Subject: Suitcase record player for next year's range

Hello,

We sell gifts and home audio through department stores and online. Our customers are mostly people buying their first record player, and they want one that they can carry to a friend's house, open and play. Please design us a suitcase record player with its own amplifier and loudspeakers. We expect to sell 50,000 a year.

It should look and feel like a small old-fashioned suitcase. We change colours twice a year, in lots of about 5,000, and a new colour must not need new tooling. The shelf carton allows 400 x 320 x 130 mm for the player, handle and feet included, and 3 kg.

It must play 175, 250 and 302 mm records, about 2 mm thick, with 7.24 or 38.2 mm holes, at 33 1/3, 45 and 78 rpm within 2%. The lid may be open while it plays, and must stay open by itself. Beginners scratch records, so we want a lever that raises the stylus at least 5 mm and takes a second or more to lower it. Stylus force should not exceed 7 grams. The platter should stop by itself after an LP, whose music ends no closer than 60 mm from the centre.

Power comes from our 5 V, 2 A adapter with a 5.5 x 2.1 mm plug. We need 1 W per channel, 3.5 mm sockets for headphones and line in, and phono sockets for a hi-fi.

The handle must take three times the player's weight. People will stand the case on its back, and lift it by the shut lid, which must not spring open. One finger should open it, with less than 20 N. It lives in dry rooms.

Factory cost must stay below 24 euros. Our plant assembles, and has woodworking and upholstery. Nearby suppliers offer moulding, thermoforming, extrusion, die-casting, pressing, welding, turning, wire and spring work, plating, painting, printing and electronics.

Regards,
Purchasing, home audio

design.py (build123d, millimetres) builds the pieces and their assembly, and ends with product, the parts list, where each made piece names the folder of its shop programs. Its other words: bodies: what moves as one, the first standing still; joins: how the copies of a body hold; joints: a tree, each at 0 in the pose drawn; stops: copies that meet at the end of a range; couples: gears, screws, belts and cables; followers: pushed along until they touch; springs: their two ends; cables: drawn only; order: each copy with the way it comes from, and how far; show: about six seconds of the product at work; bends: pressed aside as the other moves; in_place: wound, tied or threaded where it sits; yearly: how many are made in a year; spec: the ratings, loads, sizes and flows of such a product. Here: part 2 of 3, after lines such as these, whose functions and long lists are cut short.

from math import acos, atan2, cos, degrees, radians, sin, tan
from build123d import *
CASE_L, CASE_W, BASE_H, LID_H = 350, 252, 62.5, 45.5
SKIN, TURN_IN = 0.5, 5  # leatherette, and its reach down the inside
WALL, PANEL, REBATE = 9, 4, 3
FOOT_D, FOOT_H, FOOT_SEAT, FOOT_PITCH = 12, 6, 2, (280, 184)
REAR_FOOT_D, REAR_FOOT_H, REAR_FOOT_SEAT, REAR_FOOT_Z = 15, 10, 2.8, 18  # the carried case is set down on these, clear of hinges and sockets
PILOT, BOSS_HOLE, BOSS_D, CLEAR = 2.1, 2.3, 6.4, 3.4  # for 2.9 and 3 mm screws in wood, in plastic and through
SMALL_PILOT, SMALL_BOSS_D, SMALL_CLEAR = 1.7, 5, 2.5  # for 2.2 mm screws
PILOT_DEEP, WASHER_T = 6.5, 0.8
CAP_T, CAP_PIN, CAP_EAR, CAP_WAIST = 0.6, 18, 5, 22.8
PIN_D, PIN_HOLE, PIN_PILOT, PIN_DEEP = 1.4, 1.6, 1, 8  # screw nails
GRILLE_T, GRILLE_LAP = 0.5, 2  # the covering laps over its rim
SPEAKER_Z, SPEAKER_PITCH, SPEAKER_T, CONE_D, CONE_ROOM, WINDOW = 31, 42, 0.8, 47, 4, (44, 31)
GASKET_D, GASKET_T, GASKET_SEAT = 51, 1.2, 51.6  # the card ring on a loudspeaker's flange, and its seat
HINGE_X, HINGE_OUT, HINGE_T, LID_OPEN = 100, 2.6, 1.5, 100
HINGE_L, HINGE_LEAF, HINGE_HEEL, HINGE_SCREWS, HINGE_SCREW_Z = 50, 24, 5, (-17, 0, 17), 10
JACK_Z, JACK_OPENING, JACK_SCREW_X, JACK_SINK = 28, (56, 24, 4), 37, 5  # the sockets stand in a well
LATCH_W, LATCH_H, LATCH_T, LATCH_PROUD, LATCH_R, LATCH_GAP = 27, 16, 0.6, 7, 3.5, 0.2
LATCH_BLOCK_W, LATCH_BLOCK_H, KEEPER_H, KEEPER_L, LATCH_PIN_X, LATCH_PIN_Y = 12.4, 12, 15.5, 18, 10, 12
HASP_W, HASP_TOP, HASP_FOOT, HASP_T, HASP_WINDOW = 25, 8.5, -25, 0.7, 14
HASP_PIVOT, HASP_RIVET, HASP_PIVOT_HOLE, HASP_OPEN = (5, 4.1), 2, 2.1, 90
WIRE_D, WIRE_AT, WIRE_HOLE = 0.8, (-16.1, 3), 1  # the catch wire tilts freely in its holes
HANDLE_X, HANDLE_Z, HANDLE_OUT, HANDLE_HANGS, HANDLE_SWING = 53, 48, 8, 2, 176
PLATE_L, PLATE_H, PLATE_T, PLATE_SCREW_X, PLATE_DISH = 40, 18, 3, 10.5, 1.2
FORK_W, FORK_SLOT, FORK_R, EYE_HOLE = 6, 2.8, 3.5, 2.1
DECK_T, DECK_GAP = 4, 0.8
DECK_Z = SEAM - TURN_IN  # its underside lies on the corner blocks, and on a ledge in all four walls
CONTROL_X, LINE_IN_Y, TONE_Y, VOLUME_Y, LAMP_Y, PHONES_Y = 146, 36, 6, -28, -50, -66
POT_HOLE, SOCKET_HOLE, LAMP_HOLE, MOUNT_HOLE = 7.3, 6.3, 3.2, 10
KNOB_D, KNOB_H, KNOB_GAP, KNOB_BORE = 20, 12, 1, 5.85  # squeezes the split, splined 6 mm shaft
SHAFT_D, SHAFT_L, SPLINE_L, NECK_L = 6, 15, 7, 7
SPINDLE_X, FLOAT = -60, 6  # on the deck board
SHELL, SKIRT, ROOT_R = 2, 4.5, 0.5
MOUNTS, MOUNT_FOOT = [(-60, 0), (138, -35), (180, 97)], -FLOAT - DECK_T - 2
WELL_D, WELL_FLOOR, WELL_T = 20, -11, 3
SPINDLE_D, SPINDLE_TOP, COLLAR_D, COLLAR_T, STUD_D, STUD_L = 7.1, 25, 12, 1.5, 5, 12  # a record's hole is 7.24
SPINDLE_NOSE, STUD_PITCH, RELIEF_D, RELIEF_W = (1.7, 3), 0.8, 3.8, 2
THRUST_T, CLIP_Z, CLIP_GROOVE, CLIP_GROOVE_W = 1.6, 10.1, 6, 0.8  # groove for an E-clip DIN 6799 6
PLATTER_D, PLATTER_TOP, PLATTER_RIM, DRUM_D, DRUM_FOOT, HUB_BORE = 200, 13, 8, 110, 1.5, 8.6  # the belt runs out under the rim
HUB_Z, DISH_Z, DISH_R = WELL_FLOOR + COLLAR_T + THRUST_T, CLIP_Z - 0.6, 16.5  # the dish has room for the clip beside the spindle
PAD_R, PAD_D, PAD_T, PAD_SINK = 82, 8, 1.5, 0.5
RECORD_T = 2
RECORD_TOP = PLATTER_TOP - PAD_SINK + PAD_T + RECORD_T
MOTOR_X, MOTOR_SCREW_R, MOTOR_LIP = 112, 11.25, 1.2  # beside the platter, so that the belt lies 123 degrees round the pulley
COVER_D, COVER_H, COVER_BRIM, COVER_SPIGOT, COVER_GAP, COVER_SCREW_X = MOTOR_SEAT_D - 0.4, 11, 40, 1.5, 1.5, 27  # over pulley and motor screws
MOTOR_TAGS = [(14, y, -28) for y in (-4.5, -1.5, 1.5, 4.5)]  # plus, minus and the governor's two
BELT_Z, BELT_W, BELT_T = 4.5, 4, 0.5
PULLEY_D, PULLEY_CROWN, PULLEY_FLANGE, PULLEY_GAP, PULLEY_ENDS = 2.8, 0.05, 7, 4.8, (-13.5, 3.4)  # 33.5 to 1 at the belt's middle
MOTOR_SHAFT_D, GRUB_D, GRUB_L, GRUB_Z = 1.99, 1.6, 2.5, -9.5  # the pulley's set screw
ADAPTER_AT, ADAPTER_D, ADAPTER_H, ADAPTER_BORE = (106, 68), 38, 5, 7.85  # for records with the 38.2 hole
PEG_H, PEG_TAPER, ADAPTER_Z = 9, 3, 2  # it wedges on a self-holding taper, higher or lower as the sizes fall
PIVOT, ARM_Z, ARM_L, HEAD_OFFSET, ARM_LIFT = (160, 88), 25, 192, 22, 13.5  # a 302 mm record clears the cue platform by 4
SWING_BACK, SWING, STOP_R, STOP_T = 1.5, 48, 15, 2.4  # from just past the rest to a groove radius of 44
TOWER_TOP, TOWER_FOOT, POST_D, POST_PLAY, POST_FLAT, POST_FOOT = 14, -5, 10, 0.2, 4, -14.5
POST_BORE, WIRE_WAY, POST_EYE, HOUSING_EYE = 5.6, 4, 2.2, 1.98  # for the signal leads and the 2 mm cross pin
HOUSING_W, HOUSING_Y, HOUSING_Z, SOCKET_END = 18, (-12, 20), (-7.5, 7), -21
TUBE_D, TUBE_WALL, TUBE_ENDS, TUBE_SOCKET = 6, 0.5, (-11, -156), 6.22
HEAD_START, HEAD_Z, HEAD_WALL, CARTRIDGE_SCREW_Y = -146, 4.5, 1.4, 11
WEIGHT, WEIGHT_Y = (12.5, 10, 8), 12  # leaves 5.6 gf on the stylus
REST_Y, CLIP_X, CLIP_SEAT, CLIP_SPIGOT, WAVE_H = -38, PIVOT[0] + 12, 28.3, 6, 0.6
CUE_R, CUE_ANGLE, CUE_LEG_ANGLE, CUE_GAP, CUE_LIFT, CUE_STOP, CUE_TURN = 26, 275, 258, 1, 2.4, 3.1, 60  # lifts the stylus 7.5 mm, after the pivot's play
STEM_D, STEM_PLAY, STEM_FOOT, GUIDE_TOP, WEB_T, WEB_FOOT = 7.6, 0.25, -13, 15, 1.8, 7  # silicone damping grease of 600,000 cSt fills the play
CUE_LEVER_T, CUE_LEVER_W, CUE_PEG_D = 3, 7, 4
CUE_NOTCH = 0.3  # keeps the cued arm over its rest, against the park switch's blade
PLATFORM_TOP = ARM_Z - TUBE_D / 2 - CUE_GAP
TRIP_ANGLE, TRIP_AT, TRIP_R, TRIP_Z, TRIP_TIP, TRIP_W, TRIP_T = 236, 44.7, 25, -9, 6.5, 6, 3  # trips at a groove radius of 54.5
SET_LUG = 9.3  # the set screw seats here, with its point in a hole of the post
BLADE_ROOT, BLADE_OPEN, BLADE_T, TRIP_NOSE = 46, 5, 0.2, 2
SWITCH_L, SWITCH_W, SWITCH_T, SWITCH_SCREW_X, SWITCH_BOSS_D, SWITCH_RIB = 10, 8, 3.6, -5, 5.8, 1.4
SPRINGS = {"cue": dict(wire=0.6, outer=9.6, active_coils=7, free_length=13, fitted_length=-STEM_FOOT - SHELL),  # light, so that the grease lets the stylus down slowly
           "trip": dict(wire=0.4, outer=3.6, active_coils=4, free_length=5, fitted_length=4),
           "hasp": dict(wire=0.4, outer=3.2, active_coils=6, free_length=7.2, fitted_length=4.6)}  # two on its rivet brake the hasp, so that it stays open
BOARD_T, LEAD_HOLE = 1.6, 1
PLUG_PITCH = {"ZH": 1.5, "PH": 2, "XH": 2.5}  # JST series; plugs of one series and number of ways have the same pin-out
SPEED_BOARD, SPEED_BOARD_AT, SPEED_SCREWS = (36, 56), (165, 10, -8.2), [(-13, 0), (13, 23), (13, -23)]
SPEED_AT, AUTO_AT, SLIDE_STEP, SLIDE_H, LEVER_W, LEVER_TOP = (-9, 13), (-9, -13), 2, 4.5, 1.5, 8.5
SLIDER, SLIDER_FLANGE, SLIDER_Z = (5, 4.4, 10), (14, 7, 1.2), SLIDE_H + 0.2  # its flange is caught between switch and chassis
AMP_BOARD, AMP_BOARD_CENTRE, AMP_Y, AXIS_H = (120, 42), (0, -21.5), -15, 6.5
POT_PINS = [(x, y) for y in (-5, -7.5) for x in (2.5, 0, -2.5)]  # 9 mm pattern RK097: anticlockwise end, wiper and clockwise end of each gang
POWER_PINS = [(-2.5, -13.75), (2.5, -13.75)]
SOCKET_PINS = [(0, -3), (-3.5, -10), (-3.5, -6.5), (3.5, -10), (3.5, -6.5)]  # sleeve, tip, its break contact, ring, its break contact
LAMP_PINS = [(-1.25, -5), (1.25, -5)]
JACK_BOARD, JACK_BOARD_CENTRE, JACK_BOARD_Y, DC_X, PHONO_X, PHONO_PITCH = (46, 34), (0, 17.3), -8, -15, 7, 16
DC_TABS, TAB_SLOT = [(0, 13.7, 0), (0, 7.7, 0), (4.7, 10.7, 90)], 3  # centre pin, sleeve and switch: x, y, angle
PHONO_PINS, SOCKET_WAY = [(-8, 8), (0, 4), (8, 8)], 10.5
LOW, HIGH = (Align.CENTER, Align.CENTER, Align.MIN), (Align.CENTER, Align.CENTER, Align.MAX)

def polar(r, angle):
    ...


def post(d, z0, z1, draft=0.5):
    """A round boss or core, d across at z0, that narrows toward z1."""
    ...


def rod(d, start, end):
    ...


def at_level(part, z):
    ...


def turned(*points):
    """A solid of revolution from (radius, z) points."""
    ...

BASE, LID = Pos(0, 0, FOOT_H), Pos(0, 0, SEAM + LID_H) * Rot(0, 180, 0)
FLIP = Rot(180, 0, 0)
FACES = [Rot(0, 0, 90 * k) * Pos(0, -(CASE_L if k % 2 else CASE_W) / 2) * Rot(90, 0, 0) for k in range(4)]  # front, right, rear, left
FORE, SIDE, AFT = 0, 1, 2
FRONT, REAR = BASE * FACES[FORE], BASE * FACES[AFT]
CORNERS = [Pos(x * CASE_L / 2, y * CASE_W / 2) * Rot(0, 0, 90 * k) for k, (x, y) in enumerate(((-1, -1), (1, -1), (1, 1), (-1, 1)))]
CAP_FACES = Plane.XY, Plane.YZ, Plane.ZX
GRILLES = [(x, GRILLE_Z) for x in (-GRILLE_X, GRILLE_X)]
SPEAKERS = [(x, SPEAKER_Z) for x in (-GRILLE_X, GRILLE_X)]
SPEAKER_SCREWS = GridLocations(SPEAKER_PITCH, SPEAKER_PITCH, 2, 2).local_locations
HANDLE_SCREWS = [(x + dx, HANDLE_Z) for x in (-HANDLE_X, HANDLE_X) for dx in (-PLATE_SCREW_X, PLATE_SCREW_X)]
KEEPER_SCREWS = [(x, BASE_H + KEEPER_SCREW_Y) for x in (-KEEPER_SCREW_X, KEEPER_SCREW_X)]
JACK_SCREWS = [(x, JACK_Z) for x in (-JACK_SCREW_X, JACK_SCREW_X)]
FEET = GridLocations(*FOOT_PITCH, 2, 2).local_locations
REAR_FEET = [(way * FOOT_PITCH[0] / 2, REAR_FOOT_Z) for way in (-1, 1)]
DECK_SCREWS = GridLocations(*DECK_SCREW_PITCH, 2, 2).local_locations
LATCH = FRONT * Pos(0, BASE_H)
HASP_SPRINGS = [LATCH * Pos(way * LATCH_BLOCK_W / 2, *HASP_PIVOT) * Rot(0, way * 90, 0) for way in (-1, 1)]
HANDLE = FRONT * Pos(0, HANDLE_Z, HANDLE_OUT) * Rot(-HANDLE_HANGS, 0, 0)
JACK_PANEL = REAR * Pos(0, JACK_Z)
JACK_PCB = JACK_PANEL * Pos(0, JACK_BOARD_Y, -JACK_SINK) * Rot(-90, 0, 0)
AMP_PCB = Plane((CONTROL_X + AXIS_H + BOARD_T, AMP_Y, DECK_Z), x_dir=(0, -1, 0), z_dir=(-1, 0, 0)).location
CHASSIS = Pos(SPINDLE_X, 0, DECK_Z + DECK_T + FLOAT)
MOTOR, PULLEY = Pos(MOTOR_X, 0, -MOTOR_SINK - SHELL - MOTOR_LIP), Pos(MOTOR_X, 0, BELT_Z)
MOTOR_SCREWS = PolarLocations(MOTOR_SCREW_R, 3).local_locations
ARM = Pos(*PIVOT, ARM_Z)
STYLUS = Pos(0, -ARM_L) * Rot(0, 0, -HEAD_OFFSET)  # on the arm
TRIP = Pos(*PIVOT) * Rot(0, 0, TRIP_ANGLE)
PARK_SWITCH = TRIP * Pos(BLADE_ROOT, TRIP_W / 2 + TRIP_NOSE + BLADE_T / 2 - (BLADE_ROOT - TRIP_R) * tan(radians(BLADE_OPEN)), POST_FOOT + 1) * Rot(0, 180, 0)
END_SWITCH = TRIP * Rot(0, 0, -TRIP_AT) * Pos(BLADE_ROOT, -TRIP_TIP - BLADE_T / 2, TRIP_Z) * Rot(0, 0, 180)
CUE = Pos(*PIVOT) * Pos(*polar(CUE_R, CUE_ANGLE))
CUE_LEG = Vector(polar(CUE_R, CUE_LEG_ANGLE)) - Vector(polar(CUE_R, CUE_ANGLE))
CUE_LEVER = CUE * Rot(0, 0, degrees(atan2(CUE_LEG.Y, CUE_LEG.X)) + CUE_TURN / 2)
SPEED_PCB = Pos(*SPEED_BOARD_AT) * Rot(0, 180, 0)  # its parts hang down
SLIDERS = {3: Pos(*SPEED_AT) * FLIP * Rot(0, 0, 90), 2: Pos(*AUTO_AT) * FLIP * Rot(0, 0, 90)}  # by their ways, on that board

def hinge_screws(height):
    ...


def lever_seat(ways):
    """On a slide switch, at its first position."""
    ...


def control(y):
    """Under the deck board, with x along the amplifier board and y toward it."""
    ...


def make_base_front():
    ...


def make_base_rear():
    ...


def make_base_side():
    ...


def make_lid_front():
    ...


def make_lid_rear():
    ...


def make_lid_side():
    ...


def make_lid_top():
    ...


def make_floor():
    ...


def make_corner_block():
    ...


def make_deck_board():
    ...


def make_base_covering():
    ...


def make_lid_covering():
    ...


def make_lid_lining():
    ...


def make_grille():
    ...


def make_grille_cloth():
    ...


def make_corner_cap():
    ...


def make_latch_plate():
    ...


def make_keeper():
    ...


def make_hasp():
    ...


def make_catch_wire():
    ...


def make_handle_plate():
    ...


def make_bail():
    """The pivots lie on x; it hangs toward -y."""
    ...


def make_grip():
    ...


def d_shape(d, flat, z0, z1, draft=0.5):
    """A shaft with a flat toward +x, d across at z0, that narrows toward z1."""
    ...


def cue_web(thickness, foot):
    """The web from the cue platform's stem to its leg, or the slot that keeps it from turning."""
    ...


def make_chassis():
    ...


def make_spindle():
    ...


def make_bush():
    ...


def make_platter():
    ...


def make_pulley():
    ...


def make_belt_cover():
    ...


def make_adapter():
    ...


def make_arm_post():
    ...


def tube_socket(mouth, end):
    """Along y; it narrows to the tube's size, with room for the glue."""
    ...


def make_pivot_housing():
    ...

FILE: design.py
def make_counterweight():
    with BuildPart() as part:
        Box(*WEIGHT)
    return part.part


def make_arm_tube():
    with BuildPart() as part:
        with BuildSketch():
            Circle(TUBE_D / 2)
            Circle(TUBE_D / 2 - TUBE_WALL, mode=Mode.SUBTRACT)
        extrude(amount=TUBE_ENDS[0] - TUBE_ENDS[1])
    return part.part

def head_plan(inset):
    """The headshell from above, under its roof: a neck on the tube's line, and the offset hood."""
    nose = [(STYLUS * Pos(x, y)).position for x, y in ((-6.8, 24), (-6.8, -4), (6.8, -4), (6.8, 35))]
    with BuildSketch() as plan:
        Polygon((4.6, HEAD_START), (-4.6, HEAD_START), (-4.6, TUBE_ENDS[1] - 8), *nose, (4.6, TUBE_ENDS[1] + 0.5), align=None)
        offset(amount=-inset, kind=Kind.INTERSECTION)
    return Pos(0, 0, HEAD_Z - HEAD_WALL) * plan.face()


def make_headshell():
    skirt = 2 * HEAD_Z - HEAD_WALL
    with BuildPart() as part:
        extrude(head_plan(0), HEAD_WALL)
        extrude(head_plan(0), -skirt, taper=1)
        with BuildPart(mode=Mode.SUBTRACT):  # hollow from below, ahead of the tube's socket
            extrude(Pos(0, 0, -skirt) * head_plan(HEAD_WALL), skirt, taper=1)
            split(bisect_by=Plane((0, TUBE_ENDS[1] - 1.2, 0), z_dir=(0, -1, -0.02)))
        with BuildSketch(Plane(STYLUS).offset(HEAD_Z - HEAD_WALL)):  # the finger lift
            Polygon((6, 32), (6, 23), (15, 8), (17, 9), align=None)
        extrude(amount=2.2)
        add(tube_socket(HEAD_START, TUBE_ENDS[1]), mode=Mode.SUBTRACT)
        add(rod(WIRE_WAY, (0, HEAD_START, 0), (0, TUBE_ENDS[1] - 2, 0)), mode=Mode.SUBTRACT)
        with Locations(STYLUS * Pos(0, CARTRIDGE_SCREW_Y)):
            Hole(SMALL_CLEAR / 2)
    return part.part


def make_arm_clip():
    with BuildPart() as part:
        with BuildSketch():
            Circle(5.5)
            SlotCenterPoint((-7, 0), (-13, 0), 6)
        extrude(amount=SHELL, taper=2)
        with BuildSketch(Plane.XY.offset(SHELL)):  # a rib for the finger
            SlotCenterPoint((-11, 0), (-14, 0), 1.6)
        extrude(amount=2.5, taper=2)
        Hole(CLIP_SPIGOT / 2 + 0.12)
    return part.part


def make_cue_platform():
    under, centre = PLATFORM_TOP - SHELL, -Vector(polar(CUE_R, CUE_ANGLE))
    with BuildPart() as part:
        with BuildSketch(Plane.XY.offset(under)):  # an arc under the whole of the arm's swing
            with BuildLine():
                arc = CenterArc(centre, CUE_R, CUE_ANGLE, 266 - SWING - CUE_ANGLE)
            SlotArc(arc, 4)
            Circle(STEM_D / 2 + 0.6)
        extrude(amount=SHELL)
        add(post(STEM_D, under, STEM_FOOT))
        add(cue_web(WEB_T, WEB_FOOT))
        with Locations(CUE_LEG):  # the leg that rides on the lever's ramp
            add(post(3.3, under, CUE_LEVER_T + 1.5, 0.6))
            with Locations((0, 0, CUE_LEVER_T + 1.5)):
                Sphere(1.5)
        add(post(3.8, PLATFORM_TOP, STEM_FOOT + 11), mode=Mode.SUBTRACT)
        add(rod(BOSS_HOLE, (0, 0, STEM_FOOT), (0, 0, STEM_FOOT + 9)), mode=Mode.SUBTRACT)
        with Locations((centre.X, 0, PLATFORM_TOP - CUE_NOTCH + TUBE_D / 2)):  # the notch for the parked arm's tube
            Cylinder(TUBE_D / 2, 2 * STEM_D, rotation=(90, 0, 0), mode=Mode.SUBTRACT)
    return part.part


def make_cue_lever():
    t, top = CUE_LEVER_T, CUE_LEVER_T + CUE_LIFT
    with BuildPart() as part:
        with BuildSketch():
            Circle(10.5)
            SlotCenterPoint((-15, 0), (-23, 0), CUE_LEVER_W)
        extrude(amount=t, taper=1)
        with BuildSketch(Plane.YZ.offset(6.1)):  # the ramp falls a little past its crest, so that the arm stays up
            Polygon((-3.2, t), (5.4, t), (5.3, top), (3.3, top), (2.6, top + 0.2), align=None)
        extrude(amount=2.6)
        with BuildSketch(Plane.XY.offset(t)):  # the finger tab
            SlotCenterPoint((-21, 0), (-24, 0), 2.8)
        extrude(amount=8, taper=1)
        Hole(STEM_D / 2 + 2.05)
    return part.part


def make_trip_lever():
    top = TOWER_FOOT - 0.3
    with BuildPart() as part:
        with BuildSketch(Plane.XY.offset(POST_FOOT)):
            Rectangle(TRIP_R + 3.5, TRIP_W, align=(Align.MIN, Align.CENTER))
            Polygon((0, -5), (12, -TRIP_W / 2), (12, TRIP_W / 2), (0, 5), align=None)
            with Locations((TRIP_R, TRIP_W / 2)):
                Circle(TRIP_NOSE)  # the nose that opens the park switch
        extrude(amount=TRIP_T)
        add(post(POST_D + 4, POST_FOOT, top, 1))
        with BuildSketch(Plane.XY.offset(POST_FOOT)):  # lugs for the adjusting screw and the set screw
            with Locations((TRIP_R, 0.25)):
                Rectangle(6, 4.6)
            with Locations((0, SET_LUG)):
                Rectangle(5.4, SET_LUG - POST_FLAT - 0.1, align=(Align.CENTER, Align.MAX))
        extrude(amount=TRIP_Z + 3 - POST_FOOT, taper=0.7)
        with Locations(Rot(0, 0, 90)):
            add(d_shape(POST_D - 0.26, POST_FLAT + 0.04, top, POST_FOOT), mode=Mode.SUBTRACT)
        for x, end in ((0, 0), (TRIP_R, -4)):
            add(rod(SMALL_PILOT, (x, end, TRIP_Z), (x, POST_D, TRIP_Z)), mode=Mode.SUBTRACT)
    return part.part


def make_spring(kind):
    s = SPRINGS[kind]
    return ring(s["outer"] - 2 * s["wire"], s["outer"], s["fitted_length"])

# ---- Controls and sockets
def make_knob():
    with BuildPart() as part:
        add(post(KNOB_D, 0, KNOB_H, 3))
        fillet(part.edges().group_by(Axis.Z)[-1], 1.2)
        add(post(KNOB_D - 3.6, 0, KNOB_H - SHELL, 3), mode=Mode.SUBTRACT)
        add(post(SHAFT_D + 3.4, KNOB_H - SHELL, 3.5, 1))
        fillet(at_level(part, KNOB_H - SHELL), ROOT_R)
        add(post(KNOB_BORE, 3.5, KNOB_H - SHELL), mode=Mode.SUBTRACT)
        with Locations((-5.5, 0, KNOB_H)):
            Box(5, 1, 1, mode=Mode.SUBTRACT)  # the pointer
    return part.part


def make_slider():
    (length, width, height), flange = SLIDER, SLIDER_FLANGE[2]
    with BuildPart() as part:
        with BuildSketch():
            RectangleRounded(*SLIDER_FLANGE[:2], 1)
        extrude(amount=flange)
        with BuildSketch(Plane.XY.offset(flange)):
            Rectangle(length, width)
        extrude(amount=height - flange, taper=1)
        fillet(part.edges().filter_by(lambda e: e.center().Z > flange + 1), 0.6)
        with BuildSketch():  # the pocket for the switch's lever
            Rectangle(SLIDE_STEP + 0.2, LEVER_W + 0.2)
        extrude(amount=LEVER_TOP - SLIDER_Z, taper=0.5, mode=Mode.SUBTRACT)
        with BuildSketch():  # cored out above it
            Rectangle(LEVER_W, LEVER_W)
        extrude(amount=height - 1.8, taper=0.5, mode=Mode.SUBTRACT)
        with Locations((0, 0, height)):
            Box(0.8, width, 0.8, mode=Mode.SUBTRACT)  # the pointer
    return part.part


def jack_well(inset, top):
    """The sunk middle of the jack panel: its outside (0) or its hollow (the wall's thickness)."""
    length, height, radius = JACK_OPENING
    with BuildPart() as part:
        with BuildSketch(Plane.XY.offset(top)):
            RectangleRounded(length - 0.6 - 2 * inset, height - 0.6 - 2 * inset, radius - inset)
        extrude(amount=inset - JACK_SINK - top, taper=2)
    return part.part


def make_jack_panel():
    axis, edge = JACK_BOARD_Y + BOARD_T + AXIS_H, JACK_BOARD[0] / 2
    with BuildPart() as part:
        with BuildSketch():
            RectangleRounded(2 * JACK_SCREW_X + 12, JACK_OPENING[1] + 8, 4)
        extrude(amount=SHELL, taper=5)
        add(jack_well(0, 0))
        add(jack_well(SHELL, SHELL), mode=Mode.SUBTRACT)
        with BuildSketch(Plane.XY.offset(-JACK_SINK)):  # two channels guide the board
            with Locations((-edge - 0.3, JACK_BOARD_Y + BOARD_T / 2), (edge + 0.3, JACK_BOARD_Y + BOARD_T / 2)):
                Rectangle(3.6, 5.2)
            with Locations((0, JACK_BOARD_Y + BOARD_T / 2)):
                Rectangle(2 * edge + 0.4, BOARD_T + 0.2, mode=Mode.SUBTRACT)
        extrude(amount=-10, taper=0.6)
        for d, xs in ((CLEAR, (-JACK_SCREW_X, JACK_SCREW_X)), (SOCKET_WAY, (DC_X, PHONO_X - PHONO_PITCH / 2, PHONO_X + PHONO_PITCH / 2)), (3.2, (PHONO_X,))):
            with Locations(*[(x, 0 if d == CLEAR else axis) for x in xs]):
                Hole(d / 2)
    return part.part


def board(size, centre, leads, screws=(), tabs=()):
    with BuildPart() as part:
        with BuildSketch():
            with Locations(centre):
                Rectangle(*size)
            with Locations(*leads):
                Circle(LEAD_HOLE / 2, mode=Mode.SUBTRACT)
            for at in screws:
                with Locations(at):
                    Circle(SMALL_CLEAR / 2, mode=Mode.SUBTRACT)
            for x, y, angle in tabs:
                with Locations((x, y)):
                    SlotOverall(TAB_SLOT, LEAD_HOLE, angle, mode=Mode.SUBTRACT)
        extrude(amount=BOARD_T)
    return part.part


def pin_of(plug, k):
    x, y, series, ways = plug
    return x + (k - (ways - 1) / 2) * PLUG_PITCH[series], y


def slider_pins(ways):
    return [(k - ways / 2) * SLIDE_STEP for k in range(ways + 1)]


SPEED_LEADS = {ways: [(x, y + dy) for dy in slider_pins(ways)] for ways, (x, y) in ((3, SPEED_AT), (2, AUTO_AT))}
AMP_LEADS = {name: [(AMP_Y - at + x, y) for x, y in pins] for name, at, pins in (
    ("line in", LINE_IN_Y, SOCKET_PINS), ("tone", TONE_Y, POT_PINS), ("volume", VOLUME_Y, POT_PINS), ("power", VOLUME_Y, POWER_PINS),
    ("lamp", LAMP_Y, LAMP_PINS), ("phones", PHONES_Y, SOCKET_PINS))}
JACK_LEADS = {"dc": [(DC_X + x, y, angle) for x, y, angle in DC_TABS], "phono": [(PHONO_X + x, y) for x, y in PHONO_PINS]}


def make_speed_board():
    return board(SPEED_BOARD, (0, 0), sum(SPEED_LEADS.values(), []), SPEED_SCREWS)


def make_amplifier_board():
    return board(AMP_BOARD, AMP_BOARD_CENTRE, sum(AMP_LEADS.values(), []))


def make_jack_board():
    return board(JACK_BOARD, JACK_BOARD_CENTRE, JACK_LEADS["phono"], tabs=JACK_LEADS["dc"])


# ---- Bought parts
def ring(bore, outside, thick):
    return turned((bore / 2, 0), (outside / 2, 0), (outside / 2, thick), (bore / 2, thick))


def make_pan_screw(d, length, pointed=True):
    r, head, high = d / 2, 0.94 * d, 0.8 * d
    with BuildPart() as part:
        add(turned((0, -length), (0.2 * r if pointed else 0.8 * r, -length), (r, (0.8 if pointed else 0.1) * d - length), (r, 0), (head, 0),
                   (head, 0.5 * high), (0.85 * head, 0.8 * high), (0.55 * head, high), (0, high)))
        with Locations((0, 0, high)):
            for turn in (0, 90):
                Box(d, 0.22 * d, high, rotation=(0, 0, turn), mode=Mode.SUBTRACT)
    return part.part


def make_wood_screw(length):
    return turned((0, -length), (0.1, -length), (1.5, 3.6 - length), (1.5, -1.5), (3, 0), (0, 0))


def make_nut(d, flats, thick):
    with BuildPart() as part:
        with BuildSketch():
            RegularPolygon(flats / 2, 6, major_radius=False)
            Circle(d / 2, mode=Mode.SUBTRACT)
        extrude(amount=thick)
    return part.part


def make_lock_nut(d, flats, thick, height):
    with BuildPart() as part:
        add(make_nut(d, flats, thick))
        add(turned((d / 2, thick), (0.47 * flats, thick), (0.4 * flats, height), (d / 2, height)))
    return part.part


def make_pin(length):
    return turned((0, -length), (0.1, -length), (PIN_D / 2, 1.2 - length), (PIN_D / 2, 0), (2.2, 0), (2.2, 0.3), (1.7, 0.6), (0.9, 0.75), (0, 0.8))


def make_rivet(d, grip):
    head = [(0.87 * d, 0), (0.75 * d, 0.3 * d), (0.45 * d, 0.5 * d), (0, 0.6 * d)]
    return turned((d / 2, 0), *head, *[(r, -grip - z) for r, z in head[::-1]], (d / 2, -grip))


def make_e_clip():
    with BuildPart() as part:
        add(ring(CLIP_GROOVE, 12, 0.7))
        with Locations((5, 0)):
            Box(10, 5.2, 3, mode=Mode.SUBTRACT)
    return part.part


def make_foot(d, height, seat):
    tip = 0.85 * d / 2
    return turned((1.65, 0), (d / 2, 0), (tip, 0.6 - height), (tip - 0.6, -height), (3.2, -height), (3.2, -seat), (1.65, -seat))


def make_grommet(bore, hole, outside, panel, above, below):
    """The panel lies from z = 0 down."""
    b, h, o = bore / 2, hole / 2, outside / 2
    return turned((b, above), (o, above), (o, 0), (h, 0), (h, -panel), (o, -panel), (o, -panel - below), (b, -panel - below))


def make_hinge_leaf(lid):
    """The pin lies on x, the wall at z = -HINGE_OUT; the lid's leaf has two heels that meet the base's leaf."""
    way, pitch, barrel = 1 if lid else -1, HINGE_L / 5, 2 + 2 * HINGE_T
    with BuildPart() as part:
        with Locations((0, way * (HINGE_LEAF + 0.1) / 2, HINGE_T / 2 - HINGE_OUT)):
            Box(HINGE_L, HINGE_LEAF - 0.1, HINGE_T)
        fillet(part.edges().filter_by(Axis.Z).group_by(Axis.Y)[-1 if lid else 0], 4)
        for k in range(5):
            x, own = (k - 2) * pitch, k % 2 == lid
            with Locations(Pos(x, 0) * Rot(0, 90, 0)):
                if own:
                    Cylinder(barrel / 2, pitch - 0.2)
                else:
                    Cylinder(barrel / 2 + 0.2, pitch + 0.2, mode=Mode.SUBTRACT)
            if own and lid:
                with Locations(Rot(-LID_OPEN, 0, 0) * Pos(x, -HINGE_HEEL / 2, HINGE_T - HINGE_OUT)):
                    Box(pitch - 0.2, HINGE_HEEL, 2.4, align=LOW)
        add(rod(2.1 if lid else 2, (0.1 - HINGE_L / 2, 0, 0), (HINGE_L / 2 - 0.1, 0, 0)), mode=Mode.SUBTRACT if lid else Mode.ADD)
        with Locations(*[(x, way * HINGE_SCREW_Z) for x in HINGE_SCREWS]):
            Hole(CLEAR / 2)
    return part.part


def make_speaker_frame():
    """The flange's face lies on z = 0, the magnet toward -z."""
    with BuildPart() as part:
        with BuildSketch():
            RectangleRounded(52, 52, 5)
            with Locations(*SPEAKER_SCREWS):
                Circle(CLEAR / 2, mode=Mode.SUBTRACT)
        extrude(amount=-SPEAKER_T)
        add(turned((0, 0), (23.4, 0), (19, -18.8), (19, -21.8), (20, -21.8), (20, -29.8), (19, -29.8), (19, -32.8), (0, -32.8)))
        add(turned((0, 0), (22.5, 0), (18.3, -18), (0, -18)), mode=Mode.SUBTRACT)
        with Locations((0, 0, -8)):
            with PolarLocations(21, 4, 45):
                Box(8, 18, 8, mode=Mode.SUBTRACT)
        with Locations((-3, 22, -16), (3, 22, -16)):
            Box(2.4, 7, 0.6)  # solder tags
    return part.part


def make_speaker_cone():
    line = [(23, 0), (22, 0), (21, 1.2), (19.5, 1.2), (18.5, 0), (8, -12), (5, -9.8), (0, -9)]
    return turned(*line, *[(r, z + 0.5) for r, z in line[::-1]], (23, GASKET_T), (GASKET_D / 2, GASKET_T), (GASKET_D / 2, 0))


def make_motor():
    with BuildPart() as part:
        Cylinder(16.5, 25, align=HIGH)
        fillet(part.edges().group_by(Axis.Z)[-1], 1)
        Cylinder(3, 2, align=LOW)
        Hole(1.02, 10)
        with Locations(*MOTOR_SCREWS):
            Hole(1.25, 4)
        with Locations(*MOTOR_TAGS):
            Box(0.5, 1.6, 4, align=LOW)
    return part.part


def make_motor_screw():
    grip = SHELL + 2 * MOTOR_LIP
    return turned((0, -3), (1.25, -3), (1.25, 0), (1.75, 0), (1.75, grip), (3.25, grip), (3.25, grip + 1.2), (0, grip + 1.2))


def make_belt():
    def outline(grow):
        big, small, angle = DRUM_D / 2 + grow, PULLEY_D / 2 + grow, degrees(acos((DRUM_D - PULLEY_D) / 2 / MOTOR_X))
        with BuildLine() as line:
            drum, pulley = CenterArc((0, 0), big, angle, 360 - 2 * angle), CenterArc((MOTOR_X, 0), small, -angle, 2 * angle)
            Line(drum @ 1, pulley @ 0)
            Line(pulley @ 1, drum @ 0)
        return line.wire()

    with BuildPart() as part:
        extrude(Face(outline(BELT_T), [outline(0)]), BELT_W / 2, both=True)
    return part.part


def make_record():
    with BuildPart() as part:
        add(ring(7.24, 175, RECORD_T))
        with Locations((0, 0, RECORD_T)):  # the label's field, with the three slots of a push-out centre
            Cylinder(46, 0.6, mode=Mode.SUBTRACT)
            with PolarLocations(19, 3):
                Box(2, 12, 3 * RECORD_T, mode=Mode.SUBTRACT)
    return part.part


CARTRIDGE_PINS = [(x, 25, z) for x in (-2, 2) for z in (1, -2)]  # right plus, right ground, left plus, left ground


def make_cartridge():
    """The stylus tip lies under the origin; the back is toward +y."""
    with BuildPart() as part:
        with Locations((0, 10, HEAD_Z - HEAD_WALL)):
            Box(9.6, 24, 7.5, align=HIGH)
        with Locations((0, CARTRIDGE_SCREW_Y, HEAD_Z - HEAD_WALL)):
            Hole(1.1, 6)
        for x, y, z in CARTRIDGE_PINS:
            add(rod(1, (x, y - 4, z), (x, y, z)))
    return part.part


def make_stylus():
    top, tip = HEAD_Z - HEAD_WALL - 7.5, RECORD_TOP - ARM_Z
    with BuildPart() as part:
        with BuildSketch(Plane.YZ):
            Polygon((-2.2, top), (14, top), (14, top - 1), (-2.2, top - 2.4), align=None)
        extrude(amount=4, both=True)
        add(rod(0.7, (0, 9, top - 1), (0, -0.3, tip + 1)))
        add(turned((0, tip), (0.05, tip), (0.3, tip + 1.1), (0, tip + 1.1)))
    return part.part


SWITCH_TAGS = [(-14, -2.5, 0), (-14, 2.5, 0)]


def make_leaf_switch():
    """The long blade leaves the origin along +x, and opens toward +y."""
    with BuildPart() as part:
        with Locations((SWITCH_SCREW_X, 0)):
            Box(SWITCH_L, SWITCH_W, SWITCH_T)
            Hole(1.6)
        Hole(0.55, 1.6)
        with Locations((6.5, -1.2)):
            Box(15, 0.3, 3)  # the fixed blade
        add(rod(1.6, (12, -1.2, 0), (12, -0.1, 0)))  # its contact
        with Locations(*[(x + 2.5, y) for x, y, z in SWITCH_TAGS]):
            Box(5, 0.4, 2)
    return part.part


def make_switch_blade():
    with BuildPart() as part:
        Cylinder(0.5, 3)
        Box(24, BLADE_T, 3, align=(Align.MIN, Align.CENTER, Align.CENTER))
    return part.part


def make_slide_switch(ways):
    with BuildPart() as part:
        Box(4.6 + SLIDE_STEP * ways, 4.4, SLIDE_H, align=LOW)
        with Locations((0, 0, SLIDE_H)):
            Box(SLIDE_STEP * ways + 0.2, 1.7, 2, mode=Mode.SUBTRACT)
        with Locations(*[(x, 0) for x in slider_pins(ways)]):
            Box(0.6, 0.4, 3.2, align=HIGH)
    return part.part


def make_slide_lever(ways):
    with BuildPart() as part:
        with Locations(lever_seat(ways) * Pos(0, 0, LEVER_TOP)):
            Box(SLIDE_STEP, LEVER_W, 4.95, align=HIGH)
    return part.part


def panel_part(depth, neck, bore, pins):
    """A control or socket whose front lies on z = 0, with pins toward +y into the amplifier board."""
    with BuildPart() as part:
        with Locations((0, (AXIS_H - 4.8) / 2)):
            Box(9.5, AXIS_H + 4.8, depth, align=HIGH)
        Cylinder(neck / 2, NECK_L, align=LOW)
        add(rod(bore, (0, 0, -2 if neck > 6 else -8), (0, 0, NECK_L)), mode=Mode.SUBTRACT)
        for x, z in pins:
            add(rod(0.8, (x, AXIS_H, z), (x, AXIS_H + 3.2, z)))
    return part.part


def make_pot_shaft():
    with BuildPart() as part:
        add(rod(SHAFT_D, (0, 0, -1.9), (0, 0, SHAFT_L - SPLINE_L)))
        add(post(KNOB_BORE + 0.06, SHAFT_L - SPLINE_L, SHAFT_L))
        with Locations((0, 0, SHAFT_L)):
            Box(0.8, SHAFT_D, SPLINE_L, align=HIGH, mode=Mode.SUBTRACT)
    return part.part


def make_lamp():
    with BuildPart() as part:
        add(turned((0, -1), (1.9, -1), (1.9, 0), (1.5, 0), (1.5, 3.3), (1, 4.2), (0, 4.6)))
        for x, z in LAMP_PINS:
            add(rod(0.5, (x, 0, -0.5), (x, 0, z - 0.3)))
            add(rod(0.8, (x, -0.4, z), (x, AXIS_H + 3.2, z)))
    return part.part


def make_dc_socket():
    """Stands on the board, its mouth at y = 0; for a 5.5 x 2.1 plug."""
    with BuildPart() as part:
        Box(9, 14.5, 11, align=(Align.CENTER, Align.MIN, Align.MIN))
        add(rod(6.4, (0, 0, AXIS_H), (0, 9.5, AXIS_H)), mode=Mode.SUBTRACT)
        add(rod(2, (0, 1, AXIS_H), (0, 11, AXIS_H)))
        with Locations(*[Pos(x, y, -3.5) * Rot(0, 0, angle) for x, y, angle in DC_TABS]):
            Box(2.4, 0.4, 8, align=LOW)
    return part.part


def make_phono_sockets():
    with BuildPart() as part:
        Box(PHONO_PITCH + 12, 10, 13, align=(Align.CENTER, Align.MIN, Align.MIN))
        for x in (-PHONO_PITCH / 2, PHONO_PITCH / 2):
            add(rod(8.3, (x, 0, AXIS_H), (x, -9.5, AXIS_H)))
            add(rod(3.3, (x, 5, AXIS_H), (x, -9.5, AXIS_H)), mode=Mode.SUBTRACT)
        add(rod(2.9, (0, 0, AXIS_H), (0, 8, AXIS_H)), mode=Mode.SUBTRACT)
        with Locations(*PHONO_PINS):
            Cylinder(0.4, 3.2, align=HIGH)
    return part.part


if __name__ == "__main__":
    INSIDE, OUTSIDE, ACROSS = Pos(0, 0, -SKIN - WALL), Pos(0, 0, -SKIN), Rot(0, 90, 0)
    PLAYER_ARM, HINGES = CHASSIS * ARM, [REAR * Pos(x, BASE_H, HINGE_OUT) for x in (-HINGE_X, HINGE_X)]
    cap, pin, short_pin, base_side, lid_side, block = make_corner_cap(), make_pin(8), make_pin(5), make_base_side(), make_lid_side(), make_corner_block()
    grille, cloth, plate, foot, knob = make_grille(), make_grille_cloth(), make_handle_plate(), make_foot(FOOT_D, FOOT_H, FOOT_SEAT), make_knob()
    rear_foot, hasp_spring, slider = make_foot(REAR_FOOT_D, REAR_FOOT_H, REAR_FOOT_SEAT), make_spring("hasp"), make_slider()
    short, screw, long = (make_pan_screw(2.9, length) for length in (6.5, 8, 9.5))
    small, nut, washer = make_pan_screw(2.2, 6.5), make_lock_nut(3, 5.5, 2.4, 4), ring(3.7, 11, WASHER_T)
    CAP_PINS = [face.location * Pos(CAP_PIN, CAP_PIN, -CAP_T) * FLIP for face in CAP_FACES]
    assembly = Compound(children=[
        BASE * Pos(0, 0, SKIN) * make_floor(),  # Floor-1
        FRONT * OUTSIDE * make_base_front(),  # Base front-1
        REAR * OUTSIDE * make_base_rear(),  # Base rear-1
        *[BASE * face * OUTSIDE * base_side for face in FACES[1::2]],  # Base side
        *[Pos(0, 0, DECK_Z) * at * block for at in DECK_SCREWS],  # Corner block
        BASE * make_base_covering(),  # Base covering-1
        LID * Pos(0, 0, SKIN) * make_lid_top(),  # Lid top-1
        LID * FACES[FORE] * OUTSIDE * make_lid_front(),  # Lid front-1
        LID * FACES[AFT] * OUTSIDE * make_lid_rear(),  # Lid rear-1
        *[LID * face * OUTSIDE * lid_side for face in FACES[1::2]],  # Lid side
        LID * make_lid_covering(),  # Lid covering-1
        LID * Pos(0, 0, SKIN + PANEL) * make_lid_lining(),  # Lid lining-1
        *[half * corner * cap for half in (BASE, LID) for corner in CORNERS],  # Corner cap
        *[half * corner * at * pin for half in (BASE, LID) for at in CAP_PINS[1:] for corner in CORNERS],  # Pin
        *[LATCH * Pos(x, LATCH_PIN_Y, LATCH_T) * pin for x in (-LATCH_PIN_X, LATCH_PIN_X)],  # Pin
        *[half * corner * CAP_PINS[0] * short_pin for half in (BASE, LID) for corner in CORNERS],  # Short pin
        *[FRONT * Pos(*at, -SKIN - GRILLE_T - SKIN) * cloth for at in GRILLES],  # Grille cloth
        *[FRONT * Pos(*at, -SKIN - GRILLE_T) * grille for at in GRILLES],  # Grille
        LATCH * make_latch_plate(),  # Latch plate-1
        LATCH * make_keeper(),  # Keeper-1
        *[FRONT * Pos(*at, LATCH_T) * small for at in KEEPER_SCREWS],  # Keeper screw
        LATCH * make_hasp(),  # Hasp-1
        LATCH * Pos(0, *WIRE_AT) * make_catch_wire(),  # Catch wire-1

        LATCH * Pos(HASP_W / 2, *HASP_PIVOT) * ACROSS * make_rivet(HASP_RIVET, HASP_W),  # Hasp rivet-1
        *[at * hasp_spring for at in HASP_SPRINGS],  # Hasp spring
        *[FRONT * Pos(x, HANDLE_Z) * plate for x in (-HANDLE_X, HANDLE_X)],  # Handle plate
        HANDLE * make_bail(),  # Bail-1
        HANDLE * make_grip(),  # Grip-1
        *[HANDLE * Pos(x + FORK_W / 2, 0) * ACROSS * make_rivet(2, FORK_W) for x in (-HANDLE_X, HANDLE_X)],  # Handle rivet
        *[FRONT * Pos(*at, PLATE_T - PLATE_DISH) * make_pan_screw(3, 18, False) for at in HANDLE_SCREWS],  # Handle screw
        *[FRONT * Pos(*at) * INSIDE * FLIP * washer for at in HANDLE_SCREWS],  # Washer
        *[FRONT * Pos(*at, -WASHER_T) * INSIDE * FLIP * nut for at in HANDLE_SCREWS],  # Nut
        *[BASE * at * foot for at in FEET],  # Foot
        *[BASE * at * Pos(0, 0, -FOOT_SEAT) * FLIP * make_pan_screw(3, 12, False) for at in FEET],  # Foot screw
        *[BASE * at * Pos(0, 0, SKIN + PANEL) * washer for at in FEET],  # Washer
        *[BASE * at * Pos(0, 0, SKIN + PANEL + WASHER_T) * nut for at in FEET],  # Nut
        *[half * FACES[AFT] * Pos(*at) * FLIP * rear_foot for half in (BASE, LID) for at in REAR_FEET],  # Rear foot
        *[half * FACES[AFT] * Pos(*at, REAR_FOOT_SEAT) * long for half in (BASE, LID) for at in REAR_FEET],  # Rear foot screw
        *[at * make_hinge_leaf(False) for at in HINGES],  # Hinge base leaf
        *[at * make_hinge_leaf(True) for at in HINGES],  # Hinge lid leaf
        *[half * FACES[AFT] * Pos(*at, HINGE_T) * screw for half, h in ((BASE, BASE_H), (LID, LID_H)) for at in hinge_screws(h)],  # Hinge screw
        *[FRONT * Pos(*at) * INSIDE * make_speaker_frame() for at in SPEAKERS],  # Loudspeaker frame
        *[FRONT * Pos(*at) * INSIDE * make_speaker_cone() for at in SPEAKERS],  # Loudspeaker cone
        *[FRONT * Pos(*at, -SPEAKER_T) * INSIDE * hole * FLIP * short for at in SPEAKERS for hole in SPEAKER_SCREWS],  # Short screw
        JACK_PANEL * make_jack_panel(),  # Jack panel-1
        JACK_PCB * make_jack_board(),  # Jack board-1
        JACK_PCB * Pos(DC_X, 0, BOARD_T) * make_dc_socket(),  # DC socket-1
        JACK_PCB * Pos(PHONO_X, 0, BOARD_T) * make_phono_sockets(),  # Phono sockets-1
        JACK_PANEL * Pos(PHONO_X, JACK_BOARD_Y + BOARD_T + AXIS_H, SHELL - JACK_SINK) * screw,  # Screw-1
        *[REAR * Pos(*at, SHELL) * long for at in JACK_SCREWS],  # Long screw
        Pos(0, 0, DECK_Z) * make_deck_board(),  # Deck board-1
        *[Pos(0, 0, DECK_Z + DECK_T) * at * make_wood_screw(25) for at in DECK_SCREWS],  # Deck screw
        AMP_PCB * make_amplifier_board(),  # Amplifier board-1
        control(VOLUME_Y) * panel_part(15.8, 7, SHAFT_D + 0.1, POT_PINS + POWER_PINS),  # Volume potentiometer-1
        control(VOLUME_Y) * make_pot_shaft(),  # Volume shaft-1
        control(TONE_Y) * panel_part(9.55, 7, SHAFT_D + 0.1, POT_PINS),  # Tone potentiometer-1
        control(TONE_Y) * make_pot_shaft(),  # Tone shaft-1
        *[control(y) * Pos(0, 0, DECK_T) * make_nut(7, 10, 2) for y in (VOLUME_Y, TONE_Y)],  # Bush nut
        *[control(y) * Pos(0, 0, DECK_T + KNOB_GAP) * knob for y in (VOLUME_Y, TONE_Y)],  # Knob
        *[control(y) * panel_part(12, 6, 3.6, SOCKET_PINS) for y in (LINE_IN_Y, PHONES_Y)],  # Jack socket
        *[control(y) * Pos(0, 0, DECK_T) * make_nut(6, 8, 2) for y in (LINE_IN_Y, PHONES_Y)],  # Socket nut
        control(LAMP_Y) * make_lamp(),  # Power LED-1
        CHASSIS * make_chassis(),  # Chassis-1
        *[CHASSIS * Pos(*at, -FLOAT) * make_grommet(BOSS_D, MOUNT_HOLE, 12, DECK_T, FLOAT - SHELL, 2) for at in MOUNTS],  # Suspension mount
        *[CHASSIS * Pos(*at, MOUNT_FOOT) * FLIP * washer for at in MOUNTS],  # Washer
        *[CHASSIS * Pos(*at, MOUNT_FOOT - WASHER_T) * FLIP * screw for at in MOUNTS],  # Screw
        CHASSIS * make_spindle(),  # Spindle-1
        CHASSIS * Pos(0, 0, WELL_FLOOR - WELL_T) * FLIP * ring(5.3, 10, 1),  # Spindle washer-1
        CHASSIS * Pos(0, 0, WELL_FLOOR - WELL_T - 1) * FLIP * make_lock_nut(STUD_D, 8, 4.7, 6.2),  # Spindle nut-1
        CHASSIS * Pos(0, 0, WELL_FLOOR + COLLAR_T) * ring(8.4, 16, THRUST_T),  # Thrust washer-1
        CHASSIS * make_platter(),  # Platter-1
        CHASSIS * Pos(0, 0, HUB_Z) * make_bush(),  # Platter bush-1
        *[CHASSIS * at * Pos(0, 0, PLATTER_TOP - PAD_SINK) * FLIP * post(PAD_D, 0, -PAD_T, 25) for at in PolarLocations(PAD_R, 3, 60)],  # Record pad
        CHASSIS * Pos(0, 0, CLIP_Z + 0.05) * make_e_clip(),  # Platter clip-1
        CHASSIS * Pos(0, 0, RECORD_TOP - RECORD_T) * make_record(),  # Record-1
        CHASSIS * MOTOR * make_motor(),  # Motor-1
        CHASSIS * MOTOR * rod(MOTOR_SHAFT_D, (0, 0, -9.9), (0, 0, 12)),  # Motor shaft-1
        *[CHASSIS * MOTOR * at * Pos(0, 0, SHELL + MOTOR_LIP) * make_grommet(3.5, 5.5, 8, SHELL, MOTOR_LIP, MOTOR_LIP) for at in MOTOR_SCREWS],  # Motor grommet
        *[CHASSIS * MOTOR * at * make_motor_screw() for at in MOTOR_SCREWS],  # Motor screw
        CHASSIS * PULLEY * make_pulley(),  # Pulley-1
        CHASSIS * PULLEY * Pos(0, 0, GRUB_Z) * Rot(90, 0, 0) * Pos(0, 0, MOTOR_SHAFT_D / 2 + GRUB_L) * post(GRUB_D, 0, -GRUB_L, 0.1),  # Pulley screw-1
        CHASSIS * Pos(0, 0, BELT_Z) * make_belt(),  # Belt-1
        CHASSIS * Pos(MOTOR_X, 0) * make_belt_cover(),  # Belt cover-1
        CHASSIS * Pos(MOTOR_X + COVER_SCREW_X, 0, SHELL) * screw,  # Cover screw-1
        CHASSIS * Pos(*ADAPTER_AT, ADAPTER_Z) * make_adapter(),  # Record adapter-1
        CHASSIS * Pos(*PIVOT) * make_arm_post(),  # Arm post-1
        PLAYER_ARM * make_pivot_housing(),  # Pivot housing-1
        PLAYER_ARM * Pos(-HOUSING_W / 2, 0) * ACROSS * rod(2, (0, 0, 0), (0, 0, HOUSING_W)),  # Cross pin-1
        PLAYER_ARM * Pos(0, WEIGHT_Y, HOUSING_Z[1] - SHELL - WEIGHT[2] / 2) * make_counterweight(),  # Counterweight-1
        PLAYER_ARM * Pos(0, TUBE_ENDS[0]) * Rot(90, 0, 0) * make_arm_tube(),  # Arm tube-1
        PLAYER_ARM * make_headshell(),  # Headshell-1
        PLAYER_ARM * STYLUS * make_cartridge(),  # Cartridge-1
        PLAYER_ARM * STYLUS * make_stylus(),  # Stylus-1
        PLAYER_ARM * STYLUS * Pos(0, CARTRIDGE_SCREW_Y, HEAD_Z) * small,  # Cartridge screw-1
        CHASSIS * Pos(CLIP_X, REST_Y, CLIP_SEAT) * make_arm_clip(),  # Arm clip-1
        CHASSIS * Pos(CLIP_X, REST_Y, CLIP_SEAT + SHELL) * ring(6.2, 10, WAVE_H),  # Wave washer-1
        CHASSIS * Pos(CLIP_X, REST_Y, CLIP_SEAT + SHELL + WAVE_H + WASHER_T) * screw,  # Screw-5
        CHASSIS * CUE_LEVER * make_cue_lever(),  # Cue lever-1
        CHASSIS * CUE * make_cue_platform(),  # Cue platform-1
        CHASSIS * CUE * Pos(0, 0, STEM_FOOT) * make_spring("cue"),  # Cue spring-1
        CHASSIS * CUE * Pos(0, 0, STEM_FOOT) * FLIP * washer,  # Washer-12
        CHASSIS * Pos(CLIP_X, REST_Y, CLIP_SEAT + SHELL + WAVE_H) * washer,  # Washer-13
        CHASSIS * CUE * Pos(0, 0, STEM_FOOT - WASHER_T) * FLIP * screw,  # Screw-6
        CHASSIS * TRIP * make_trip_lever(),  # Trip lever-1
        CHASSIS * TRIP * Pos(0, SET_LUG - 0.04, TRIP_Z) * Rot(-90, 0, 0) * small,  # Set screw-1
        CHASSIS * TRIP * Pos(TRIP_R, TRIP_TIP, TRIP_Z) * Rot(-90, 0, 0) * make_pan_screw(2.2, 2 * TRIP_TIP),  # Trip screw-1
        CHASSIS * TRIP * Pos(TRIP_R, TRIP_TIP, TRIP_Z) * Rot(90, 0, 0) * make_spring("trip"),  # Trip spring-1
        *[CHASSIS * at * make_leaf_switch() for at in (PARK_SWITCH, END_SWITCH)],  # Leaf switch
        *[CHASSIS * at * make_switch_blade() for at in (PARK_SWITCH * Rot(0, 0, BLADE_OPEN), END_SWITCH)],  # Switch blade
        *[CHASSIS * at * Pos(SWITCH_SCREW_X, 0, SWITCH_T / 2) * long for at in (PARK_SWITCH, END_SWITCH * FLIP)],  # Long screw
        CHASSIS * SPEED_PCB * make_speed_board(),  # Speed board-1
        *[CHASSIS * SPEED_PCB * Pos(*at, BOARD_T) * small for at in SPEED_SCREWS],  # Board screw
        CHASSIS * SPEED_PCB * SLIDERS[3] * make_slide_switch(3),  # Speed switch-1
        CHASSIS * SPEED_PCB * SLIDERS[3] * make_slide_lever(3),  # Speed lever-1
        CHASSIS * SPEED_PCB * SLIDERS[2] * make_slide_switch(2),  # Auto-stop switch-1
        CHASSIS * SPEED_PCB * SLIDERS[2] * make_slide_lever(2),  # Auto-stop lever-1
        *[CHASSIS * SPEED_PCB * at * lever_seat(ways) * Pos(0, 0, SLIDER_Z) * slider for ways, at in SLIDERS.items()],  # Slider
    ])


def spot(place, x=0, y=0, z=0):
    return [round(v, 2) for v in (place * Pos(x, y, z)).position]


def way(place, x, y, z):
    return [round(b - a, 3) for a, b in zip(place.position, (place * Pos(x, y, z)).position)]


def copies(name, last, first=1):
    return [f"{name}-{k}" for k in range(first, last + 1)]


def made(material, finish, **more):
    return dict(material=material, finish=finish, **more)


def bought(name, material, finish, grams, **more):
    return dict(bought=name, material=material, finish=finish, grams=grams, **more)


def thread(male, d, pitch, start, end):
    return {"male": male, "d": d, "pitch": pitch, "from": list(start), "to": list(end)}


def hinge(name, on, place, axis, span=None, **more):
    return dict(name=name, type="hinge", on=on, moves=name, at=spot(place), axis=axis, **({"range": span} if span else {}), **more)


def slide(name, on, place, axis, span, **more):
    return dict(name=name, type="slide", on=on, moves=name, at=spot(place), axis=axis, range=span, **more)


def put(*names, come=(0, 0, 1), travel=30, **more):
    return {"put": [n for name in names for n in ([name] if isinstance(name, str) else name)], "from": list(come), "travel": travel, **more}


def plug(pcb, plugs, name, k):
    """A cable's start on pin k of a plug."""
    return ["frame", spot(pcb, *pin_of(plugs[name], k), BOARD_T), way(pcb, 0, 0, 1)]


def tag(place, point, direction, body="frame"):
    return [body, spot(place, *point), way(place, *direction)]


def back(stop):
    return [stop[0], stop[1], [-v for v in stop[2]]]


def lead(colour, *stops, d=1.2):
    return {"d": d, "finish": colour + " plastic", "through": list(stops)}


UP, DOWN, AHEAD, BEHIND, LEFT, RIGHT = (0, 0, 1), (0, 0, -1), (0, -1, 0), (0, 1, 0), (-1, 0, 0), (1, 0, 0)
WORLD, DECK_PCB, TONEARM, CORE = Pos(), CHASSIS * SPEED_PCB, CHASSIS * ARM, ("red", "black", "white", "blue")
CARTRIDGE_WAYS = 3, 2, 0, 1  # of each cartridge pin in the plug: the two pluses go to the outer ways, the two grounds to the inner ones
RED, BLACK, WOOD, CHROME = "#cb4036 leather", "black plastic", "MDF", "chrome"

PIECES = {
    "Floor": made("MDF", WOOD), "Base front": made("MDF", WOOD), "Base rear": made("MDF", WOOD), "Base side": made("MDF", WOOD),
    "Lid top": made("MDF", WOOD), "Lid front": made("MDF", WOOD), "Lid rear": made("MDF", WOOD), "Lid side": made("MDF", WOOD),
    "Corner block": made("pine", "pine"), "Deck board": made("MDF", "black paint"),
    "Base covering": made("leather", RED), "Lid covering": made("leather", RED),  # PU leatherette, without its embossed grain
    "Lid lining": made("fabric", "#e9e2c8 fabric"), "Grille cloth": made("fabric", "black fabric"), "Grille": made("steel DC01", "#202020 paint"),
    "Corner cap": made("steel DC01", CHROME), "Latch plate": made("steel DC01", CHROME), "Keeper": made("steel DC01", CHROME),
    "Hasp": made("steel DC01", CHROME), "Catch wire": made("stainless spring steel 301", "stainless steel", flexible=True, set=True),
    "Handle plate": made("zinc", "nickel"), "Bail": made("structural steel S355", "nickel"), "Grip": made("foam", "#c9cab4 plastic"),
    "Chassis": made("ABS", BLACK), "Platter": made("ABS", BLACK), "Belt cover": made("ABS", BLACK), "Record adapter": made("ABS", BLACK),
    "Spindle": made("free-cutting steel 11SMnPb30", "nickel", threads=[thread(True, STUD_D, STUD_PITCH, (0, 0, WELL_FLOOR - STUD_L), (0, 0, WELL_FLOOR - RELIEF_W))]),
    "Pulley": made("brass C360", "brass"), "Arm post": made("acetal (POM)", BLACK), "Pivot housing": made("ABS", BLACK),
    "Counterweight": made("mild steel S235", "zinc steel"), "Arm tube": made("aluminium 6063-T6", "aluminium"), "Headshell": made("ABS", BLACK),
    "Arm clip": made("ABS", BLACK), "Cue lever": made("ABS", BLACK), "Cue platform": made("acetal (POM)", BLACK), "Trip lever": made("ABS", BLACK),
    "Cue spring": made("spring steel", "steel"), "Trip spring": made("spring steel", "steel"), "Hasp spring": made("stainless steel 304", "stainless steel"),
    "Knob": made("ABS", BLACK), "Slider": made("ABS", BLACK), "Jack panel": made("ABS", BLACK),
    "Speed board": made("FR4", "green"), "Amplifier board": made("FR4", "green"), "Jack board": made("FR4", "green")}
for name, piece in PIECES.items():
    piece["folder"] = name.lower().replace(" ", "_")
HINGE = "case stop hinge 50 x 48 x 1.5, nickel-plated steel, stops at 100 degrees"
SPEAKER = "full-range loudspeaker 52 mm, 4 ohm, 3 W"
GOVERNED = "turntable motor 33 x 25 with governor, 5 V 0.5 W, 1130 / 1520 / 2600 rpm"
PICKUP = "ceramic stereo phono cartridge with ruby stylus and pull-off guard"
LEAF = "leaf switch, normally closed, 16 V 0.5 A"
SPEED = "slide switch SP3T, 3 positions, 10.6 x 4.4, 2 mm travel, lever 4"
AUTO = "slide switch SPDT, 8.6 x 4.4, 2 mm travel, lever 4"
VOLUME = "dual potentiometer 9 mm, 50k log, with switch 2 A, right angle, M7 bush, splined shaft 15"
TONE = "dual potentiometer 9 mm, 50k linear, right angle, M7 bush, splined shaft 15"
BUSH = [thread(True, 7, 0.75, (0, 0, 0.5), (0, 0, NECK_L))]
PIECES |= {
    **{name: bought(f"screw nail {PIN_D} x {length}, domed head 4.4, nickel-plated", "steel", "nickel", length / 40, threads=[thread(True, PIN_D, -0.6, (0, 0, -1), (0, 0, -length))])
       for name, length in (("Pin", 8), ("Short pin", 5))},
    "Hasp rivet": {"bought": "RIVET 2x25", "finish": "nickel"}, "Handle rivet": {"bought": "RIVET 2x6", "finish": "nickel"},
    "Handle screw": {"bought": "ISO7045 M3x18", "finish": "nickel"}, "Foot screw": {"bought": "ISO7045 M3x12"}, "Nut": {"bought": "ISO10511 M3"},
    "Washer": bought("large or penny washer ISO7093 M3.5, 11 x 0.8, zinc steel", "zinc steel", "zinc steel", 0.5),
    "Short screw": {"bought": "TAPPING 2.9x6.5"}, "Screw": {"bought": "TAPPING 2.9x8"}, "Hinge screw": {"bought": "TAPPING 2.9x8", "finish": "nickel"},
    "Long screw": {"bought": "TAPPING 2.9x9.5"}, "Cartridge screw": {"bought": "TAPPING 2.2x6.5"}, "Set screw": {"bought": "TAPPING 2.2x6.5"},
    "Trip screw": {"bought": "TAPPING 2.2x13"}, "Board screw": {"bought": "TAPPING 2.2x6.5"}, "Keeper screw": {"bought": "TAPPING 2.2x6.5", "finish": "nickel"},
    "Cover screw": {"bought": "TAPPING 2.9x8"},
    "Pulley screw": {"bought": "ISO4026 M1.6x2.5"},  # set with thread lock
    "Deck screw": {"bought": "WOOD 3x25", "finish": "blackened steel"}, "Spindle washer": {"bought": "ISO7089 M5"}, "Spindle nut": {"bought": "ISO7040 M5"},
    "Thrust washer": {"bought": "NYLON M8"}, "Platter clip": {"bought": "DIN6799 6"}, "Record pad": {"bought": "FOOT 8x1.5"},
    "Cross pin": bought("hinge pin 2 x 18, one end knurled", "steel", "steel", 0.45),
    "Platter bush": bought("sintered bronze bush 8 x 12 x 16", "sintered bronze SINT-A50, oil-soaked", "bronze", 6.64),
    "Wave washer": bought("wave spring washer 6.2 x 10 x 0.15, for 6 mm shaft, 10 N", "spring steel", "bright steel", 0.06, flexible=True),
    "Record": bought("7 inch record", "PVC", "#101010 plastic", 40, prop=True),
    "Foot": bought("rubber foot 12 x 6, screw hole M3, 3 kg", "rubber", "black rubber", 0.8),
